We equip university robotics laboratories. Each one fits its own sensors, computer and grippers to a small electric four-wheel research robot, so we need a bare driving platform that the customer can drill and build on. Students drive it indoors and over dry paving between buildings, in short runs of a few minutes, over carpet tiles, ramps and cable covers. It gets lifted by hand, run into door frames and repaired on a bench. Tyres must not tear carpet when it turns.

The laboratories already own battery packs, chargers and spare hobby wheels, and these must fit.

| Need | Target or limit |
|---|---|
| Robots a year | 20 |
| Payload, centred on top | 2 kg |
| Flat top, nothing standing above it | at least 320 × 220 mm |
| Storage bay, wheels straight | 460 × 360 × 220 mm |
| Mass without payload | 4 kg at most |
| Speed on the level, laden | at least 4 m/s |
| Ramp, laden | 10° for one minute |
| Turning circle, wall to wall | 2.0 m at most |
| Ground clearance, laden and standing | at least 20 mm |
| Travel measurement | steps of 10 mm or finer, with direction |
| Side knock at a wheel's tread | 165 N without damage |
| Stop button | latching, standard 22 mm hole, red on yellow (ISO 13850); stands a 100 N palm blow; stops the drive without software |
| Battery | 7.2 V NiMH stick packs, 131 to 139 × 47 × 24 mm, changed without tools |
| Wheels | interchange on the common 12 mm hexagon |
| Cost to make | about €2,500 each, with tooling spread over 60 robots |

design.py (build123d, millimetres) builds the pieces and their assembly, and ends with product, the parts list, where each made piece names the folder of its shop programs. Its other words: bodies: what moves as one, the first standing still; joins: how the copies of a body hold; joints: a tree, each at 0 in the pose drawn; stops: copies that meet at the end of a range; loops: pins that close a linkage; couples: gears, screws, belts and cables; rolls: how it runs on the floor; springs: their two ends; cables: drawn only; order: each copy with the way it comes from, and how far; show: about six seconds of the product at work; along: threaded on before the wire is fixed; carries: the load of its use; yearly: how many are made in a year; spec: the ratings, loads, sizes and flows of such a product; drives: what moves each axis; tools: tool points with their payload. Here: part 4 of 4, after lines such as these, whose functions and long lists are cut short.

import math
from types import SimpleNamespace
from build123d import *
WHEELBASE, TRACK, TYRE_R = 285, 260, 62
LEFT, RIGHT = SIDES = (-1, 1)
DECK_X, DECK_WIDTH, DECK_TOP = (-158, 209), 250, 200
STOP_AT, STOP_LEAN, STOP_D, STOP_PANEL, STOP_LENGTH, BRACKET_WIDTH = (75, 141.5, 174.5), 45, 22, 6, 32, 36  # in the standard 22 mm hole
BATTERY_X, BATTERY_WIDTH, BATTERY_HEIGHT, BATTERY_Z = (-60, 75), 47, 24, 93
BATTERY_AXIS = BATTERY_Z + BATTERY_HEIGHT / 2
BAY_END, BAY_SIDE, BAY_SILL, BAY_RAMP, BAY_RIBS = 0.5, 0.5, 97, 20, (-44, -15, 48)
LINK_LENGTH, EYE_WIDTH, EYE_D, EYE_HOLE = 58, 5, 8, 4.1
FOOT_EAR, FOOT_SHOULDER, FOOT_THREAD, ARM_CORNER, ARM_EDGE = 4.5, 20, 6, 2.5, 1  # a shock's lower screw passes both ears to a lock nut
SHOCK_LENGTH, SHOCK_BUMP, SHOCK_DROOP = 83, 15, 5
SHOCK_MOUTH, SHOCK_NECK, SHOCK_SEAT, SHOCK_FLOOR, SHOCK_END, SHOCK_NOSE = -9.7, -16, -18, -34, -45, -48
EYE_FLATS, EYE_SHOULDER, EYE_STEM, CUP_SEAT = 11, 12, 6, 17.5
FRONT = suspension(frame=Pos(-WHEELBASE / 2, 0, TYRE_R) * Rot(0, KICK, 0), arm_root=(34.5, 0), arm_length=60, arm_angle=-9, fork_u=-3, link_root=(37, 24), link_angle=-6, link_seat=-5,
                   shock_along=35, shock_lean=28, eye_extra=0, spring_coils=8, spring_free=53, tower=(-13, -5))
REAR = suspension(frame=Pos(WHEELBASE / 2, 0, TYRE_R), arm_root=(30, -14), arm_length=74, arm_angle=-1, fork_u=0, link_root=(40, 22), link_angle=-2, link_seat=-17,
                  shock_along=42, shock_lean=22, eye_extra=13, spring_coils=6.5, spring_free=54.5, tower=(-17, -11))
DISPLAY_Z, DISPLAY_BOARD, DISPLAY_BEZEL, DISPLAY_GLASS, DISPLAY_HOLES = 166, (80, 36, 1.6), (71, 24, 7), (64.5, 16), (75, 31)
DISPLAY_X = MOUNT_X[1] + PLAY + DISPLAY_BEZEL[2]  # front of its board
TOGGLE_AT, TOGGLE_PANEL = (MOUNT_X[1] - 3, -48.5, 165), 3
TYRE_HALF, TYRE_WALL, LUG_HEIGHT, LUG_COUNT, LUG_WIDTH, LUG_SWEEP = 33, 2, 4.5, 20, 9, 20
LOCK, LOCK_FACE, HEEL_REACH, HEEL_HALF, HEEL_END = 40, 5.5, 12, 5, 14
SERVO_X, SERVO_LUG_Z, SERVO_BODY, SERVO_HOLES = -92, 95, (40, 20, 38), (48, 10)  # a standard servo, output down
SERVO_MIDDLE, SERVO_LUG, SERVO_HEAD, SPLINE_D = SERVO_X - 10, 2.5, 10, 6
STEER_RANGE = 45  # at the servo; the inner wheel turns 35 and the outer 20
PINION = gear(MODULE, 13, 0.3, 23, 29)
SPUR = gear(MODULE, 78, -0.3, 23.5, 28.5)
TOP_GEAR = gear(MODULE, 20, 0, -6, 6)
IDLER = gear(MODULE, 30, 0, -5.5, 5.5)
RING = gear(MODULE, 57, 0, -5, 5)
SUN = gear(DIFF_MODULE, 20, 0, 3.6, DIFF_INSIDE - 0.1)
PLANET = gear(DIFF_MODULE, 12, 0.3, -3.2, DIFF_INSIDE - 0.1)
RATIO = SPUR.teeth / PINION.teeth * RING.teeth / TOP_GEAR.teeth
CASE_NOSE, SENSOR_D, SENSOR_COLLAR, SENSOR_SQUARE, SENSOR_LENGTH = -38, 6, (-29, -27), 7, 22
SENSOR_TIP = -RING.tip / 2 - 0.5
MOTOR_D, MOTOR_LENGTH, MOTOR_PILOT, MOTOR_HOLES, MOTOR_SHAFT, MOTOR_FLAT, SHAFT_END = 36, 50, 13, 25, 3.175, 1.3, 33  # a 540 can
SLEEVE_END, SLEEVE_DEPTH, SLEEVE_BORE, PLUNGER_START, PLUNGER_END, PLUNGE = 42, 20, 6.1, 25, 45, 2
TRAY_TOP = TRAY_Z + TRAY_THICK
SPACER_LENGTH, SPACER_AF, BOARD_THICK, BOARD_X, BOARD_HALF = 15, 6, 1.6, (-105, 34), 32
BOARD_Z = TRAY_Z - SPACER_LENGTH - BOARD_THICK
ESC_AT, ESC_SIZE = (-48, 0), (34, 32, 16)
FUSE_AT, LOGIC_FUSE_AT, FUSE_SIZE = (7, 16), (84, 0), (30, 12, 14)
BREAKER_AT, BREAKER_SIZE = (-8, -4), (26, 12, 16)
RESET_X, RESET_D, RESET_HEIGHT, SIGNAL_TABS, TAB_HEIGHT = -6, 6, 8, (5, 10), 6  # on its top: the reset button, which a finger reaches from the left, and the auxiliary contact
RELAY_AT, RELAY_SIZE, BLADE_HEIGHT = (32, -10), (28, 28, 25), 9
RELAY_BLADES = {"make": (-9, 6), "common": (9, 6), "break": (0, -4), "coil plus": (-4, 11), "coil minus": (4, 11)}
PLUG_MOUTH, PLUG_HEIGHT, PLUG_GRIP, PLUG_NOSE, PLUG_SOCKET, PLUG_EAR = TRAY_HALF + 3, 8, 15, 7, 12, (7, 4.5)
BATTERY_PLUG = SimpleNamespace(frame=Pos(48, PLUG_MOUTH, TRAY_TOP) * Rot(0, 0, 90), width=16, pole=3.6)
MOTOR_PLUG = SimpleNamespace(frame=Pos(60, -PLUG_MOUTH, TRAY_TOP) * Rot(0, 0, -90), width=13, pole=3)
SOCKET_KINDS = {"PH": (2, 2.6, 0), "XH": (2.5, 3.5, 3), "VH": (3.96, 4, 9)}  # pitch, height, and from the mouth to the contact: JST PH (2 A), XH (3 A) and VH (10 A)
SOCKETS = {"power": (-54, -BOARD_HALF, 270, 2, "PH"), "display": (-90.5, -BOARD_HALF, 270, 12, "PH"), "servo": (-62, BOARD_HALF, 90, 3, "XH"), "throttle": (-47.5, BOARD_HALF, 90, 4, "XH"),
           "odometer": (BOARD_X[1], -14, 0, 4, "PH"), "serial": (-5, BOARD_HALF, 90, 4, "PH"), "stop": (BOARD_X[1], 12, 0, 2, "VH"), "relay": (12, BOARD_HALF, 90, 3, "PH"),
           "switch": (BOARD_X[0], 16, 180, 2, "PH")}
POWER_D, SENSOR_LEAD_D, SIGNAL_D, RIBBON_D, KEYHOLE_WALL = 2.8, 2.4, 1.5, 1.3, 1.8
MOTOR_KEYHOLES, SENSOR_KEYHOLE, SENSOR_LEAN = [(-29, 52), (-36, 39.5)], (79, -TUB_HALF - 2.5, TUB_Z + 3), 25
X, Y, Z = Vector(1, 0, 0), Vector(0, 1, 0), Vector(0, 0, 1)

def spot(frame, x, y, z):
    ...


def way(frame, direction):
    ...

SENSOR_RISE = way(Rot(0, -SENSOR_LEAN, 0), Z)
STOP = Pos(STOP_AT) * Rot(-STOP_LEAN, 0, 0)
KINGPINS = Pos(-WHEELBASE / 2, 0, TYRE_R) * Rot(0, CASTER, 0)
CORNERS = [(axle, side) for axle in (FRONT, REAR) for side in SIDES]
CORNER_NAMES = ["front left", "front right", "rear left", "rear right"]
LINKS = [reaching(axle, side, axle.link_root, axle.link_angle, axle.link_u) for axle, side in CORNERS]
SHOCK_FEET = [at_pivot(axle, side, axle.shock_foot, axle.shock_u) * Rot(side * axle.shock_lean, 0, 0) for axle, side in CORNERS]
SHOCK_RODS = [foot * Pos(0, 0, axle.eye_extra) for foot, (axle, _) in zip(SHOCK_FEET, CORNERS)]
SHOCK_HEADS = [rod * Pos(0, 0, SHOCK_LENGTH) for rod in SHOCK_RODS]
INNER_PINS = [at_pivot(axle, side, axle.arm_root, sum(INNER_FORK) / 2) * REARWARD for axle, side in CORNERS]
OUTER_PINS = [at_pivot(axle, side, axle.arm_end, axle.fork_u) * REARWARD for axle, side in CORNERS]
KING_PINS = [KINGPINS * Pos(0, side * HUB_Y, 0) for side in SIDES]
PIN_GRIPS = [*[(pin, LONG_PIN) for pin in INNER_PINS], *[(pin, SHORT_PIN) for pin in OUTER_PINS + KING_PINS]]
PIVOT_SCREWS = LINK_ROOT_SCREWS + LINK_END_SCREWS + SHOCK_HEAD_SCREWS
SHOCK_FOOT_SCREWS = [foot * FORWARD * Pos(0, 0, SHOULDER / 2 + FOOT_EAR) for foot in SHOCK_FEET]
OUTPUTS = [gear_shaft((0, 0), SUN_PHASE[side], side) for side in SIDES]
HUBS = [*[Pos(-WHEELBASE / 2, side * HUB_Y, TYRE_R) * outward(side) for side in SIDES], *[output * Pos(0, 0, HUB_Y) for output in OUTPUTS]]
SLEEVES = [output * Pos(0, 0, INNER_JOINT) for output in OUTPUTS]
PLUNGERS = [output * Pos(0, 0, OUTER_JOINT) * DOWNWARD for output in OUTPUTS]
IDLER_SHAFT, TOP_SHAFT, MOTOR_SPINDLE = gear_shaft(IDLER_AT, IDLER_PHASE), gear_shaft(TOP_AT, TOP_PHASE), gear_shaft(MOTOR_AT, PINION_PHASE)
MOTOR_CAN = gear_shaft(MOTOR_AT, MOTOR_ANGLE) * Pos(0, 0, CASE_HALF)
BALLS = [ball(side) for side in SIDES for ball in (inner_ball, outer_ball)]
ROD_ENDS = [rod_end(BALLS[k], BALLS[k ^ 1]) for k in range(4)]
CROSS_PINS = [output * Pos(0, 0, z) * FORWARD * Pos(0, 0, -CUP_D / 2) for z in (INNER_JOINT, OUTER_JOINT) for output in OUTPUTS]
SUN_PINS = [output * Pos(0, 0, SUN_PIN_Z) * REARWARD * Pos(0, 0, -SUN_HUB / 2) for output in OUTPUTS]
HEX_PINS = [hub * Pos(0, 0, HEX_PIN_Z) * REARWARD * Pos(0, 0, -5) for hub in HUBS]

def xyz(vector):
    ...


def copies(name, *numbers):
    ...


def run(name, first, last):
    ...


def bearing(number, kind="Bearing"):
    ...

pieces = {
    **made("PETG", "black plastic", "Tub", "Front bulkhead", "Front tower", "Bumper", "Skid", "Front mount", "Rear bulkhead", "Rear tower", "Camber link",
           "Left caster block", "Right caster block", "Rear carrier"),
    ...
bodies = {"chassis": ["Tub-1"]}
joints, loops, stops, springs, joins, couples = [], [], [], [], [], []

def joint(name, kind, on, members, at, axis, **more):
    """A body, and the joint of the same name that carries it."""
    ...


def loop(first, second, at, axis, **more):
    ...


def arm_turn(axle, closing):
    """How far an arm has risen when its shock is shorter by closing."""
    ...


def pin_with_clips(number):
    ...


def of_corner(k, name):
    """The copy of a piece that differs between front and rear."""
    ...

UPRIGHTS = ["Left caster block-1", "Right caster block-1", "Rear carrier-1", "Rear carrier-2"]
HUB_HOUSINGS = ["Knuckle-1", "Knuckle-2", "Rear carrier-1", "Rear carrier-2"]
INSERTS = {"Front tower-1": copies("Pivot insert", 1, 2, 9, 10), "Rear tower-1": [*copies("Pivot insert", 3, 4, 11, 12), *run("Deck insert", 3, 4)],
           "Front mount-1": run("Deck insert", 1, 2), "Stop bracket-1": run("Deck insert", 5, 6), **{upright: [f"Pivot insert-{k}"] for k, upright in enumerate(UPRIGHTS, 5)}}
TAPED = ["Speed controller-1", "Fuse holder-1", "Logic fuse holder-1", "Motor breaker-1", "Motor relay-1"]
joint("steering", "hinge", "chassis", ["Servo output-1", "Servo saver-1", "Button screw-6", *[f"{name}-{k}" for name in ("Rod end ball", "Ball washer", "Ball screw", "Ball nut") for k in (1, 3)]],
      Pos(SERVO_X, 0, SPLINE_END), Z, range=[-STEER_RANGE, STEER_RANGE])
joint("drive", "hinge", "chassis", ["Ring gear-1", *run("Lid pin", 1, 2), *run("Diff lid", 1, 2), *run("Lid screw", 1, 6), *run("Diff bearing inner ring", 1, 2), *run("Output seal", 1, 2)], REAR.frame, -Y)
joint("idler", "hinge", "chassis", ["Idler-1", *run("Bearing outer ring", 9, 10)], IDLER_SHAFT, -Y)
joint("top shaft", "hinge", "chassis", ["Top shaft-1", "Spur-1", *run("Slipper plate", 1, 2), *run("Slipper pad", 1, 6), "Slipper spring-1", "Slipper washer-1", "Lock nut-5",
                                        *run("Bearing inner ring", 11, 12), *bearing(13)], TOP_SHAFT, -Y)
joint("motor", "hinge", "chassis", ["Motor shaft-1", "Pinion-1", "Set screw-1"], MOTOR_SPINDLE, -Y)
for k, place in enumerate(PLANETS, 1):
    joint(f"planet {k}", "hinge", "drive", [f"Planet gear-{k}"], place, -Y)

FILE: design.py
for k, (corner, (axle, side)) in enumerate(zip(CORNER_NAMES, CORNERS), 1):
    n, rising, hub_bearings = k - 1, way(axle.frame, X * side), (2 * k - 1, 2 * k)
    arm, upright, link, shock, rod, wheel = [f"{corner} {part}" for part in ("arm", "upright", "link", "shock", "shock rod", "wheel")]
    outer_rings = copies("Bearing outer ring", *hub_bearings)
    joint(arm, "hinge", "chassis", [of_corner(k, "arm"), *pin_with_clips(k), *pin_with_clips(k + 4), f"Shock foot screw-{k}", f"Shock foot nut-{k}"], INNER_PINS[n], rising,
          range=[arm_turn(axle, -SHOCK_DROOP), arm_turn(axle, SHOCK_BUMP)], holds_by="load", lifted=True)
    joint(upright, "hinge", arm, [UPRIGHTS[n], f"Pivot screw-{k + 4}", f"Pivot insert-{k + 4}", *(pin_with_clips(k + 8) if axle is FRONT else outer_rings)], OUTER_PINS[n], rising)
    joint(link, "hinge", "chassis", [f"Camber link-{k}"], LINKS[n], rising)
    loop(link, upright, LINKS[n] * Pos(0, LINK_LENGTH, 0), rising)
    joint(shock, "hinge", "chassis", [*[f"{name}-{k}" for name in ("Shock body", "Shock cap", "Shock gland", "Cap seal")], of_corner(k, "shock spring"), *copies("Rod seal", *hub_bearings)], SHOCK_HEADS[n], rising)
    joint(rod, "slide", shock, [of_corner(k, "shock eye"), *[f"{name}-{k}" for name in ("Shock rod", "Piston", "Spring cup")], *copies("Clip", 19 + 2 * k, 20 + 2 * k)],
          SHOCK_RODS[n], way(SHOCK_RODS[n], Z), range=[-SHOCK_DROOP, SHOCK_BUMP])
    loop(rod, arm, SHOCK_FEET[n], rising)
    stops += [{"joint": rod, "at": SHOCK_BUMP, "between": [of_corner(k, "shock eye"), f"Shock gland-{k}"]}, {"joint": rod, "at": -SHOCK_DROOP, "between": [f"Clip-{19 + 2 * k}", f"Shock body-{k}"]}]
    springs.append({"copy": of_corner(k, "shock spring"), "from": [rod, xyz(spot(SHOCK_RODS[n], 0, 0, CUP_SEAT))], "to": [shock, xyz(spot(SHOCK_HEADS[n], 0, 0, SHOCK_SEAT))]})
    turning = [of_corner(k, "axle"), *[f"{name}-{k}" for name in ("Wheel hex", "Hex pin", "Wheel", "Tyre", "Lock nut")], *copies("Tyre insert", *hub_bearings), *copies("Bearing inner ring", *hub_bearings)]
    if axle is FRONT:
        knuckle, tie = f"{corner} knuckle", f"{corner} tie rod"
        joint(knuckle, "hinge", upright, [f"Knuckle-{k}", *outer_rings, *[f"{name}-{2 * k}" for name in ("Rod end ball", "Ball washer", "Ball screw", "Ball nut")]], KING_PINS[n], way(KINGPINS, Z))
        stops.append({"joint": knuckle, "at": -side * LOCK, "between": [f"Knuckle-{k}", UPRIGHTS[n]]})
        joint(wheel, "hinge", knuckle, turning, HUBS[n], -Y)
        joint(tie, "ball", "steering", [f"Tie rod-{k}", *copies("Rod end", 2 * k - 1, 2 * k), *copies("Jam nut", 2 * k - 1, 2 * k)], BALLS[2 * n], way(ROD_ENDS[2 * n], X))
        loop(tie, knuckle, BALLS[2 * n + 1], Z, type="ball")
    else:
        m = k - 2
        output, inner, sleeve, plunger, outer = [f"{corner} {part}" for part in ("output", "inner barrel", "sleeve", "plunger", "outer barrel")]
        pin_way, barrel_way = way(OUTPUTS[m - 1], X), way(OUTPUTS[m - 1], Y)
        joint(wheel, "hinge", upright, [*turning, f"Cross pin-{m + 2}"], HUBS[n], -Y)
        joint(output, "hinge", "drive", [f"{name}-{m}" for name in ("Output cup", "Sun gear", "Sun pin", "Cross pin")], OUTPUTS[m - 1], -Y)
        joint(inner, "hinge", output, [f"Joint barrel-{m}"], SLEEVES[m - 1], pin_way)
        joint(sleeve, "hinge", inner, [f"Shaft sleeve-{m}"], SLEEVES[m - 1], barrel_way)
        joint(plunger, "slide", sleeve, [f"Shaft plunger-{m}"], PLUNGERS[m - 1], Y * side, range=[-PLUNGE, PLUNGE])
        joint(outer, "hinge", plunger, [f"Joint barrel-{m + 2}"], PLUNGERS[m - 1], barrel_way)
        for end in SIDES:  # the cross pin bears on both sides of the barrel
            loop(outer, wheel, PLUNGERS[m - 1] * Pos(end * 1.5, 0, 0), pin_way)
        joins += [[f"Sun pin-{m}", f"Output cup-{m}", "press"], [f"Cross pin-{m}", f"Output cup-{m}", "press"], [f"Cross pin-{m + 2}", f"Rear axle-{m}", "press"],
                  [f"Diff bearing inner ring-{m}", f"Diff lid-{m}", "press"]]
    joins += [[f"Tyre-{k}", f"Wheel-{k}", "glue"], [f"Hex pin-{k}", of_corner(k, "axle"), "press"], *[[ring, HUB_HOUSINGS[n], "press"] for ring in outer_rings],
              *[[clip, f"Shock rod-{k}", "snap"] for clip in copies("Clip", 19 + 2 * k, 20 + 2 * k)]]

joins += [[clip, pin, "snap"] for pin, *clips in map(pin_with_clips, range(1, len(PIN_GRIPS) + 1)) for clip in clips]
joins += [*[[ring, "Idler-1", "press"] for ring in run("Bearing outer ring", 9, 10)], *[[ring, "Top shaft-1", "press"] for ring in run("Bearing inner ring", 11, 12)],
          ["Bearing outer ring-13", "Spur-1", "press"],
          *[[pin, "Ring gear-1", "press"] for pin in run("Lid pin", 1, 2)], *[[pin, "Left gearbox half-1", "press"] for pin in run("Case pin", 1, 2)],
          *[[name, holder, "press"] for holder, names in INSERTS.items() for name in names],  # knurled, and melted in
          ["Servo saver-1", "Servo output-1", "press"],  # a 25-tooth spline under a screw
          *[[name, "Tray-1", "glue"] for name in TAPED], ["Bay pad-1", "Tub-1", "glue"],  # double-sided tape
          ["Battery strap-1", "Battery-1", "tie"], ["Battery strap-1", "Tub-1", "tie"]]  # drawn tight, and closed by hook and loop
# Screws in metal that turn or shake are set with a thread locker that a key undoes
joins += [["Set screw-1", "Pinion-1", "glue"], ["Button screw-6", "Servo output-1", "glue"], *[[name, "Ring gear-1", "glue"] for name in run("Lid screw", 1, 6)],
          *[[name, "Motor-1", "glue"] for name in run("Button screw", 1, 2)], *[[name, "Motor plate-1", "glue"] for name in (*run("Button screw", 3, 5), *run("Case screw", 1, 3))],
          *[[f"Pivot screw-{k}", f"Pivot insert-{k}", "glue"] for k in range(1, len(PIVOT_SCREWS) + 1)],
          *[[f"Display nut-{k}", f"Display screw-{k}", "glue"] for k in (1, 2)]]

for follower, driver, wheels, names in (
        ("idler", "drive", (IDLER, RING), ("Idler-1", "Ring gear-1")), ("top shaft", "idler", (TOP_GEAR, IDLER), ("Top shaft-1", "Idler-1")), ("motor", "top shaft", (PINION, SPUR), ("Pinion-1", "Spur-1")),
        ("planet 1", "rear right output", (PLANET, SUN), ("Planet gear-1", "Sun gear-2")), ("planet 3", "rear right output", (PLANET, SUN), ("Planet gear-3", "Sun gear-2")),
        ("planet 2", "planet 1", (PLANET, PLANET), ("Planet gear-2", "Planet gear-1")), ("planet 4", "planet 3", (PLANET, PLANET), ("Planet gear-4", "Planet gear-3")),
        ("rear left output", "planet 2", (SUN, PLANET), ("Sun gear-1", "Planet gear-2"))):
    couples.append({"follows": follower, "drive": driver, "ratio": -wheels[1].teeth / wheels[0].teeth, "between": list(names)})

# ---- Order of assembly


def put(names, direction=None, travel=30, **more):
    step = {"put": [names] if isinstance(names, str) else names, **more}
    return step if direction is None else {**step, "from": xyz(direction), "travel": travel}


def group(name, *steps):
    return {"group": name, "steps": list(steps)}


def driven(name, number, places, travel=20):
    """Screws that come along their own axis, one after another."""
    return [put(f"{name}-{k}", way(places[k - 1], Z), travel) for k in number]


def with_inserts(holder):
    """The steps that melt a printed piece's inserts in, on the bench."""
    ways = {f"Pivot insert-{k}": way(place, Z) for k, place in enumerate(PIVOT_SCREWS, 1)}
    return [put(holder), *[put(name, ways.get(name, Z), 8) for name in INSERTS[holder]]]


def half_shaft_end(name, cup, ball, number):
    """A ball and its barrel, pinned in their cup under the bench press."""
    place = (SLEEVES + PLUNGERS)[number - 1]
    return group(name, put(ball), put(f"Joint barrel-{number}", way(place, Y), 10), put(cup, way(place, -Z), 12), *driven("Cross pin", [number], CROSS_PINS, 14))


def pinned(number, end=-1):
    """A hinge pin and its two clips."""
    (place, grip), (pin, *clips) = PIN_GRIPS[number - 1], pin_with_clips(number)
    return [put(pin, way(place, Z * end), grip + 6), put(clips, way(place, -X), 6)]


def shock_steps(k):
    up, lower, upper = way(SHOCK_RODS[k - 1], Z), f"Clip-{19 + 2 * k}", f"Clip-{20 + 2 * k}"
    sideways = way(SHOCK_RODS[k - 1], -X)
    return [group(f"piston rod {k}", put(f"Shock rod-{k}"), put(lower, sideways, 6), put(f"Piston-{k}", up, 6), put(upper, sideways, 6)),
            group(f"shock {k}", put(f"Shock body-{k}"), put(f"@piston rod {k}", up, 65), put(f"Rod seal-{2 * k - 1}", -up, 35), put(f"Rod seal-{2 * k}", -up, 35), put(f"Shock gland-{k}", -up, 40),
                  put(f"Cap seal-{k}", up, 5), put(f"Shock cap-{k}", up, 10), put(of_corner(k, "shock spring"), -up, 60), put(f"Spring cup-{k}", -up, 12), put(of_corner(k, "shock eye"), -up, 12)),
            put(f"@shock {k}", sideways, 30), *driven("Pivot screw", [k + 8], PIVOT_SCREWS)]


def corner_steps(k):
    axle, side = CORNERS[k - 1]
    out, m = Y * side, k - 2
    hub = [put(bearing(2 * k - 1), -out, 20), put(bearing(2 * k), out, 10), put(f"Front axle-{k}" if axle is FRONT else f"@axle {k}", -out, 40), put(f"Wheel hex-{k}", out, 20),
           *driven("Hex pin", [k], HEX_PINS, 14)]
    steps = [*shock_steps(k), put(of_corner(k, "arm"), way(axle.frame, -Z), 25), *pinned(k), *driven("Shock foot screw", [k], SHOCK_FOOT_SCREWS, 28),
             put(f"Shock foot nut-{k}", path=[xyz(way(axle.frame, X) * (FOOT_THREAD + 0.5)), xyz(way(axle.frame, -Z) * 15)])]
    if axle is FRONT:
        steps += [group(f"upright {k}", *with_inserts(UPRIGHTS[k - 1])), put(f"@upright {k}", out, 25), *pinned(k + 4),
                  group(f"hub {k}", put(HUB_HOUSINGS[k - 1]), *hub), put(f"@hub {k}", out, 25), *pinned(k + 8, 1)]
    else:  # the plunger slides into its sleeve as the hub goes on
        steps += [half_shaft_end(f"axle {k}", f"Rear axle-{m}", f"Shaft plunger-{m}", m + 2), group(f"hub {k}", *with_inserts(UPRIGHTS[k - 1]), *hub), put(f"@hub {k}", out, 30), *pinned(k + 4)]
    return [*steps, *driven("Pivot screw", [k + 4], PIVOT_SCREWS)]


def wheel_steps(k):
    out = Y * CORNERS[k - 1][1]
    return [group(f"wheel {k}", put(f"Tyre-{k}"), put(f"Tyre insert-{2 * k - 1}", Y, 55), put(f"Tyre insert-{2 * k}", Y, 40), put(f"Wheel-{k}", out, 60)),
            put(f"@wheel {k}", out, 45), put(f"Lock nut-{k}", out, 35)]


def lid_steps(m):
    out = Y * SIDES[m - 1]
    return [half_shaft_end(f"output {m}", f"Output cup-{m}", f"Shaft sleeve-{m}", m),
            group(f"lid {m}", put(f"Diff lid-{m}"), put(f"Output seal-{m}", out, 5), put(bearing(m, "Diff bearing"), out, 8), put(f"@output {m}", out, 20), put(f"Sun gear-{m}", -out, 10),
                  *driven("Sun pin", [m], SUN_PINS, 20))]


def tie_rod_group(k):
    along = way(ROD_ENDS[2 * k - 2], X)
    ends = list(zip((2 * k - 1, 2 * k), SIDES))
    return group(f"tie rod {k}", put(f"Tie rod-{k}"), *[put(f"Jam nut-{n}", along * end, 14) for n, end in ends],
                 *[put([f"Rod end-{n}", f"Rod end ball-{n}"], along * end, 12) for n, end in ends])


FRONT_UP, FRONT_BACK = way(FRONT.frame, Z), way(FRONT.frame, X)
order = [
    *lid_steps(1), *lid_steps(2),
    group("ring", put("Ring gear-1"), put("Lid pin-1", -Y, 8), put("Lid pin-2", Y, 8)),
    group("differential", put("@lid 2"), *[put(f"Planet gear-{k}", -Y, 25) for k in range(1, 5)], put("@ring", -Y, 25), put("@lid 1", -Y, 15),
          put(run("Lid screw", 1, 3), -Y, 25), put(run("Lid screw", 4, 6), Y, 25)),
    group("idler", put("Idler-1"), put(bearing(9), -Y, 8), put(bearing(10), Y, 8), put("Idler pin-1", Y, 25)),
    group("top shaft", put("Top shaft-1"), put(bearing(12), Y, 45)),
    group("spur", put("Spur-1"), put(bearing(13), Y, 8), put(run("Slipper pad", 1, 6), Y, 8)),
    group("gearbox", put("Left gearbox half-1"), put(run("Case pin", 1, 2), Y, 8), put(bearing(11), Y, 20), put("@differential", Y, 75), put("@idler", Y, 45), put("@top shaft", Y, 50),
          put("Odometer-1", Y, 10), put("Right gearbox half-1", Y, 75), put("Motor plate-1", Y, 40), put(run("Case screw", 1, 3), -Y, 38), put(["Motor-1", "Motor shaft-1"], -Y, 55),
          put(run("Button screw", 1, 2), Y, 15), *[put(name, Y, 35) for name in ("Slipper plate-1", "@spur", "Slipper plate-2", "Slipper spring-1", "Slipper washer-1", "Lock nut-5", "Pinion-1")],
          put("Set screw-1", way(MOTOR_SPINDLE, X), 6)),
    *[group(name.lower(), *with_inserts(f"{name}-1")) for name in ("Front tower", "Rear tower", "Front mount")],
    put("Tub-1"), put("Side rail-1", -Y, 10), put(run("Short screw", 23, 24), -Y, 12), put("Bay pad-1", Z, 16),
    put("Front bulkhead-1", -Z, 15), put(run("Short screw", 1, 4), Z, 20), put("Rear bulkhead-1", -Z, 15), put(run("Short screw", 5, 8), Z, 20),
    put("@rear tower", Z, 40), put(run("Middle screw", 1, 4), X, 15), put(run("Middle screw", 7, 8), Z, 20),
    put("@front tower", path=[xyz(FRONT_UP * 12), xyz(FRONT_BACK * -40)]), put(run("Long screw", 1, 4), -FRONT_BACK, 25),
    put("@front mount", FRONT_UP, 25), put(run("Middle screw", 5, 6), FRONT_BACK, 15),
    *[put(f"Camber link-{k}", Y * side, 20) for k, (_, side) in enumerate(CORNERS, 1)], *driven("Pivot screw", range(1, 5), PIVOT_SCREWS, 14),
    put("@gearbox", X, 45), put(run("Gearbox nut", 1, 2), Y, 6), put(run("Gearbox washer", 1, 2), -Y, 5), put(run("Gearbox bolt", 1, 2), -Y, 55),
    *[step for k in range(1, 5) for step in corner_steps(k)],
    # Gear cover and servo come off and go on with the suspension in place
    put("Gear cover-1", path=[xyz(Y * 33), xyz(Z * 20 + X * 45)]), put(run("Button screw", 3, 5), path=[xyz(Y * 22), xyz(X * 70)]),
    put(["Servo-1", "Servo output-1"], -Z, 80), put(run("Short screw", 15, 18), -Z, 30),
    tie_rod_group(1), tie_rod_group(2),
    group("steering linkage", put("Servo saver-1"), put(copies("Ball screw", 1, 3), Z, 20), put(copies("Ball washer", 1, 3), -Z, 16), put("@tie rod 1", -Z, 16), put("@tie rod 2", -Z, 16),
          put(copies("Ball nut", 1, 3), -Z, 8)),
    put("@steering linkage", -Z, 45), put("Button screw-6", -Z, 18),
    *[put(f"Ball washer-{k}", Y * -side, 9) for k, side in zip((2, 4), SIDES)], put(copies("Ball screw", 2, 4), way(KINGPINS, Z), 20), put(copies("Ball nut", 2, 4), way(KINGPINS, -Z), 8),
    put("Skid-1", -Z, 45), put(run("Short screw", 9, 10), Z, 20), put("Bumper-1", -FRONT_UP, 25), put(run("Short screw", 11, 14), -FRONT_UP, 12),
    put(["Display board-1", "Display bezel-1", "Display glass-1"], X, 35), put(run("Display screw", 1, 2), -X, 18), put(run("Display nut", 1, 2), X, 6), put("Logic switch-1", X, 25),
    put("Logic switch nut-1", -X, 16),
    group("electronics", put("Tray-1"), put(["Battery socket-1", "Battery plug-1"], Z, 10), put(["Motor socket-1", "Motor plug-1"], Z, 10), put(run("Button screw", 7, 10), -Z, 8),
          put(run("Spacer", 1, 6), -Z, 10), put(run("Spacer screw", 1, 6), Z, 10), put("Control board-1", -Z, 15), put(run("Spacer screw", 7, 12), -Z, 10), put(TAPED, Z, 10)),
    put("@electronics", -Y, 120), put(run("Short screw", 19, 22), Z, 12),
    group("stop button", *with_inserts("Stop bracket-1"), put("Stop switch-1", way(STOP, Z), 35), put("Stop switch nut-1", way(STOP, -Z), 28)),
    group("deck", put("Deck-1"), put("@stop button", -Z, 15), put(run("Deck screw", 5, 6), Z, 10)),
    put("@deck", Z, 60), put(run("Deck screw", 1, 4), Z, 10),
    *[step for k in range(1, 5) for step in wheel_steps(k)],
    put("Battery-1", path=[xyz(way(Rot(BAY_RAMP, 0, 0), Y) * 13), xyz(Y * 60)]), put("Battery strap-1", in_place="threaded"),  # it is changed without tools
]

# ---- Wiring


def lead(d, colour, *corners):
    """A wire on the chassis that runs from corner to corner, with a round bend at each."""
    points = [Vector(corner) for corner in corners]
    legs = [(b - a).normalized() for a, b in zip(points, points[1:])]
    room = [(b - a).length for a, b in zip(points, points[1:])]
    need = [0, *[math.tan(math.radians(before.get_angle(after)) / 2) for before, after in zip(legs, legs[1:])], 0]
    radii = [length / max(before + after, 0.01) for length, before, after in zip(room, need, need[1:])]
    through = [(points[0], legs[0])]
    for k in range(1, len(points) - 1):
        setback = 0.96 * need[k] * min(radii[k - 1], radii[k], 25 * d)
        through += [(points[k] - legs[k - 1] * setback, legs[k - 1]), (points[k] + legs[k] * setback, legs[k])] if setback > 0.01 else [(points[k], legs[k])]
    return {"d": d, "finish": f"{colour} plastic", "through": [["chassis", xyz(at), xyz(heading)] for at, heading in (*through, (points[-1], legs[-1]))]}


def socket_pin(name, pole=None, out=0):
    """Where a lead ends on a pole of one of the board's sockets, or on its middle; or a point further out."""
    x, y, facing, poles, kind = SOCKETS[name]
    pitch, height, depth = SOCKET_KINDS[kind]
    return spot(Pos(x, y, BOARD_Z + BOARD_THICK + height) * Rot(0, 0, facing), out or -depth, 0 if pole is None else (pole - (poles + 1) / 2) * pitch, 0)


def plug_pole(plug, side, along, rise=0):
    return spot(plug.frame, along, side * plug.pole, PLUG_HEIGHT / 2 + rise)


def blade(name):
    return Vector(*RELAY_AT, BLADE_Z) + Vector(RELAY_BLADES[name])


def through_tower(y, w):
    return [spot(REAR.frame, u, y, w) for u in (REAR.tower[0] - 12, REAR.tower[0], REAR.tower[1], REAR.tower[1] + 6)]


POWER_Z, BLADE_Z, BLUE = TRAY_TOP + PLUG_HEIGHT / 2, TRAY_TOP + RELAY_SIZE[2] + BLADE_HEIGHT - 3, "#2f4fb4"
FUSE_FRONT, FUSE_BACK = [(FUSE_AT[0] + end * FUSE_SIZE[0] / 2, FUSE_AT[1], POWER_Z) for end in SIDES]
BREAKER_FRONT, BREAKER_BACK = [(BREAKER_AT[0] + end * BREAKER_SIZE[0] / 2, BREAKER_AT[1], POWER_Z) for end in SIDES]
AUXILIARY_IN, AUXILIARY_OUT = [Vector(BREAKER_AT[0] + x, BREAKER_AT[1], TRAY_TOP + BREAKER_SIZE[2] + TAB_HEIGHT - 1) for x in SIGNAL_TABS]
LOGIC_FUSE_LEFT, LOGIC_FUSE_RIGHT = [(LOGIC_FUSE_AT[0], LOGIC_FUSE_AT[1] + side * FUSE_SIZE[0] / 2, POWER_Z + 2) for side in SIDES]
ESC_BACK, ESC_RIGHT = ESC_AT[0] + ESC_SIZE[0] / 2, ESC_AT[1] + ESC_SIZE[1] / 2
PLUS, MINUS = [plug_pole(BATTERY_PLUG, side, -PLUG_SOCKET) for side in (1, -1)]
YELLOW_POLE, BLUE_POLE = [plug_pole(MOTOR_PLUG, side, -PLUG_SOCKET) for side in SIDES]
MOTOR_TABS = [spot(MOTOR_CAN, -2.5, side * 11.5, -MOTOR_LENGTH - 4) for side in SIDES]
TOGGLE_TABS = [(TOGGLE_AT[0] + 16, TOGGLE_AT[1], TOGGLE_AT[2] + side * 4) for side in SIDES]
RIBBON_COLOURS = ["#5a3218", "green", "orange", "red", "#3c78c8", "white", "grey", "#78b4dc", "green", "yellow", "#e8501c", "red"]

# Rails, and what hangs on them:
#   7.2 V, 33 A at most: battery > connector > 30 A fuse > speed controller, red and black, 2.5 mm2. The controller limits the motor to 30 A.
#   Motor, 7.2 V, 8 A for good, 30 A for seconds: speed controller > 12 A breaker > relay > connector > motor, yellow, and blue back, 2.5 mm2.
#     With its payload the robot takes 11 A on a ramp of 10 degrees, and 15 A on one of 15, which the breaker bears for minutes; it opens in about 10 s of stall, and stays open until its button is pressed.
#     Released, the relay cuts the motor off and shorts it through its break contact, which brakes the robot (44 A from top speed).
#   6 V, 3 A: speed controller > throttle lead > board > stop switch > board > servo (2.5 A stalled), and the breaker's auxiliary contact > relay coil (0.27 A), 0.5 mm2.
#     So the stop switch cuts the steering, and it or the breaker drops the relay, which brakes, with no help from the firmware.
#     The board reads each of the two; it then sets neutral, and keeps the coil off until it is told to start again.
#   7.2 V, 0.3 A: battery connector > 2 A fuse > board > logic switch > 0.5 A resettable fuse, and black back to the connector. With the logic off the relay is released too.
#   5 V, 0.2 A, down to 5.2 V at the pack (a half-used one gives 5.5 V at 30 A): step-down converter on the board > microcontroller, display (12-wire ribbon), odometer (grey lead, two channels)
#     and the serial socket, which is free for the payload's computer.
cables = [
    # The pack's leads, and the power circuit on the tray
    *[lead(POWER_D, colour, (BATTERY_X[1], y, BATTERY_AXIS), (x, y, BATTERY_AXIS), (x, 46, 113), plug_pole(BATTERY_PLUG, side, PLUG_GRIP + 13, -24),
           plug_pole(BATTERY_PLUG, side, PLUG_GRIP + 13), plug_pole(BATTERY_PLUG, side, PLUG_GRIP)) for x, y, side, colour in ((89, 14, -1, "black"), (85, 18, 1, "red"))],
    lead(POWER_D, "red", PLUS, (PLUS.X, FUSE_AT[1], POWER_Z), FUSE_BACK),
    lead(POWER_D, "red", FUSE_FRONT, (-16, FUSE_AT[1], POWER_Z), (-23, 12, POWER_Z), (ESC_BACK, 12, POWER_Z)),
    lead(POWER_D, "black", MINUS, (MINUS.X, 7, POWER_Z), (ESC_BACK, 7, POWER_Z)),
    lead(POWER_D, "yellow", (ESC_BACK, BREAKER_AT[1], POWER_Z), BREAKER_FRONT),
    lead(POWER_D, "yellow", BREAKER_BACK, (14, BREAKER_AT[1], POWER_Z), (14, BREAKER_AT[1], BLADE_Z), blade("make")),
    lead(POWER_D, "yellow", blade("common"), (YELLOW_POLE.X, blade("common").Y, BLADE_Z), (YELLOW_POLE.X, blade("common").Y, POWER_Z), YELLOW_POLE),
    lead(POWER_D, BLUE, (ESC_BACK, blade("break").Y, POWER_Z), (2, blade("break").Y, POWER_Z), (12, blade("break").Y, BLADE_Z), blade("break")),
    lead(POWER_D, BLUE, blade("break"), (BLUE_POLE.X, blade("break").Y, BLADE_Z), (BLUE_POLE.X, blade("break").Y, POWER_Z), BLUE_POLE),
    # The motor's leads and the odometer's, each through its keyhole
    lead(POWER_D, BLUE, plug_pole(MOTOR_PLUG, 1, PLUG_GRIP), plug_pole(MOTOR_PLUG, 1, PLUG_GRIP + 14), (76, -57, 130), (94, -33, 117), *through_tower(*MOTOR_KEYHOLES[0]), (166, -39, 107), MOTOR_TABS[0]),
    lead(POWER_D, "yellow", plug_pole(MOTOR_PLUG, -1, PLUG_GRIP), plug_pole(MOTOR_PLUG, -1, PLUG_GRIP + 13), (70, -53, 119), (94, -44, 96), *through_tower(*MOTOR_KEYHOLES[1]), (152, -39, 96),
         (163, -39, 80), MOTOR_TABS[1]),
    lead(SENSOR_LEAD_D, "#5c7468", (WHEELBASE / 2 + SENSOR_TIP - SENSOR_LENGTH, 0, TYRE_R), (93.5, 0, TYRE_R), (93.5, -18, 64), (92, -36, 63),
         *[Vector(SENSOR_KEYHOLE) + SENSOR_RISE * along for along in (-14, -4, 4, 14)], (62, -42, 134), socket_pin("odometer", out=14), socket_pin("odometer")),
    # Throttle, servo, relay coil with the breaker's contact, and stop switch
    *[lead(SIGNAL_D, colour, socket_pin("throttle", pole), socket_pin("throttle", pole, 12), socket_pin("throttle", pole, 12) + Z * 24, (socket_pin("throttle", pole).X, ESC_RIGHT, POWER_Z + 4))
      for pole, colour in enumerate(("black", "red", "white"), 1)],
    *[lead(SIGNAL_D, colour, (SERVO_MIDDLE + SERVO_BODY[0] / 2, y, 119), (-73 - y, y, 119), (-73 - y, 22, 119), socket_pin("servo", pole, 14) - Z * 11, socket_pin("servo", pole, 14), socket_pin("servo", pole))
      for pole, y, colour in ((1, -1.8, "#5a3218"), (2, 0, "red"), (3, 1.8, "orange"))],
    *[lead(SIGNAL_D, colour, blade(name), blade(name) + Y * 12, socket_pin("relay", pole, 12) + Z * 44, socket_pin("relay", pole, 12), socket_pin("relay", pole))
      for pole, name, colour in ((2, "coil plus", "orange"), (1, "coil minus", "grey"))],
    lead(SIGNAL_D, "red", AUXILIARY_IN, AUXILIARY_IN + Z * 8, (-9, 26, BLADE_Z - 2), socket_pin("relay", 3, 12) + Z * 44, socket_pin("relay", 3, 12), socket_pin("relay", 3)),
    lead(SIGNAL_D, "orange", AUXILIARY_OUT, AUXILIARY_OUT + Z * 10, blade("coil plus") - X * 14, blade("coil plus")),
    *[lead(SIGNAL_D, "red", socket_pin("stop", pole), socket_pin("stop", pole, 51 - 2 * side), (85 - 2 * side, 80, 136), spot(STOP, -4 * side, 0, -STOP_LENGTH - 18), spot(STOP, -4 * side, 0, -STOP_LENGTH))
      for pole, side in enumerate(SIDES, 1)],
    # The logic's supply, along the tray's left edge
    lead(SIGNAL_D, "red", PLUS + Z * 2.5, (PLUS.X, 20, POWER_Z + 2.5), (58, 18, 163), (LOGIC_FUSE_AT[0], 28, 158), LOGIC_FUSE_RIGHT),
    lead(SIGNAL_D, "red", LOGIC_FUSE_LEFT, (LOGIC_FUSE_AT[0], -42, POWER_Z + 2), (82, -42, 144), (52, -39, 145), (39, -39, 134), (14, -39, 145), (-40, -39, 143), socket_pin("power", 1, 16),
         socket_pin("power", 1)),
    lead(SIGNAL_D, "black", MINUS + Z * 2.5, (MINUS.X, 14, POWER_Z + 2.5), (75.5, 8, 158), (75.5, -25, 158), (78, -45, 156), (76, -45, 146.5), (40, -42, 146.5), (-34, -43, 141), socket_pin("power", 2, 12),
         socket_pin("power", 2)),
    # The logic switch's leads, across behind the mount's window
    *[lead(SIGNAL_D, colour, tab, (tab[0], -20, tab[2]), (tab[0] + 2, -12 + 5 * side, 146), (x, 0, z), (x, socket_pin("switch", pole).Y + 1, z), socket_pin("switch", pole))
      for pole, side, colour, tab, x, z in ((2, -1, "red", TOGGLE_TABS[0], -112, 137), (1, 1, "orange", TOGGLE_TABS[1], -114.5, 140))],
]
# The ribbon hangs in a loop on the left, and arches over the tray to the display's right end
for pole, colour in enumerate(RIBBON_COLOURS, 1):
    x = socket_pin("display", pole).X
    z = DISPLAY_Z + x - SOCKETS["display"][0]
    cables.append(lead(RIBBON_D, colour, socket_pin("display", pole), socket_pin("display", pole, 5), (x, -37, 111), (x, -47, 111), (x, -47, 138), (x + 5, -41, 160), (x + 5, -41, 191), (x + 5, 50, 191),
                       (x + 5, 50, z), (x + 5, 37.5, z), (DISPLAY_X + DISPLAY_BOARD[2] + 2.5, 37.5, z)))


def drive_on(turn, seconds, steering=0, arms=(0, 0, 0, 0)):
    return {"move": {"drive": turn, "steering": steering, **{f"{corner} arm": rise for corner, rise in zip(CORNER_NAMES, arms)}}, "seconds": seconds}


PAYLOAD_KG, PEAK_TORQUE, SLIP_TORQUE = 2, 2, 2.9
product = {
    "name": "Four-wheel research robot platform",
    "yearly": 20,
    "pieces": pieces,
    "bodies": bodies,
    "joins": joins,
    "joints": joints,
    "loops": loops,
    "stops": stops,
    "couples": couples,
    "springs": springs,
    # Both rear wheels drive, through the differential
    "rolls": {"along": [-1, 0, 0], "wheels": [[f"{corner} wheel", f"Tyre-{k}"] for k, corner in enumerate(CORNER_NAMES, 1)], "driven_by": "rear left wheel"},
    # 0.035 N m for good, 0.136 N m at the controller's 30 A and 15,000 rpm at the motor, through 17.1 to 1 at 85 per cent; the relay brakes, but nothing holds it on a slope
    "drives": [{"joint": "drive", "by": ["Motor-1", "Motor shaft-1"], "rated": 0.5, "peak": PEAK_TORQUE, "speed": round(15000 * 6 / RATIO, -1), "brake": False},
               {"joint": "steering", "by": ["Servo-1", "Servo output-1"], "rated": 0.5, "peak": 1, "speed": 330, "brake": False}],
    "tools": [{"on": "Deck-1", "at": [0, 0, DECK_TOP], "payload_kg": PAYLOAD_KG}],
    "carries": [{"on": ["Deck-1"], "newtons": round(9.81 * PAYLOAD_KG)}],
    "cables": cables,
    "order": order,
    "show": [drive_on(100, 1), drive_on(160, 0.7, STEER_RANGE, (0, 2, 0, 0)), drive_on(250, 1.1, -STEER_RANGE, (2, 0, 0, 0)), drive_on(300, 0.6),
             drive_on(345, 0.6, 0, (22, 0, 0, 17)), drive_on(390, 0.6, 0, (0, 22, 17, 0)), drive_on(420, 0.5), drive_on(0, 1.4)],
    "spec": {"size": [WHEELBASE / 2 + TYRE_R + DECK_X[1], TRACK + 2 * TYRE_HALF, DECK_TOP], "grams": 3500, "volts": 7.2,
             "loads": [{"joint": "drive", "newton_metres": SLIP_TORQUE}, {"on": "Deck-1", "newtons": round(9.81 * PAYLOAD_KG)}]},
}
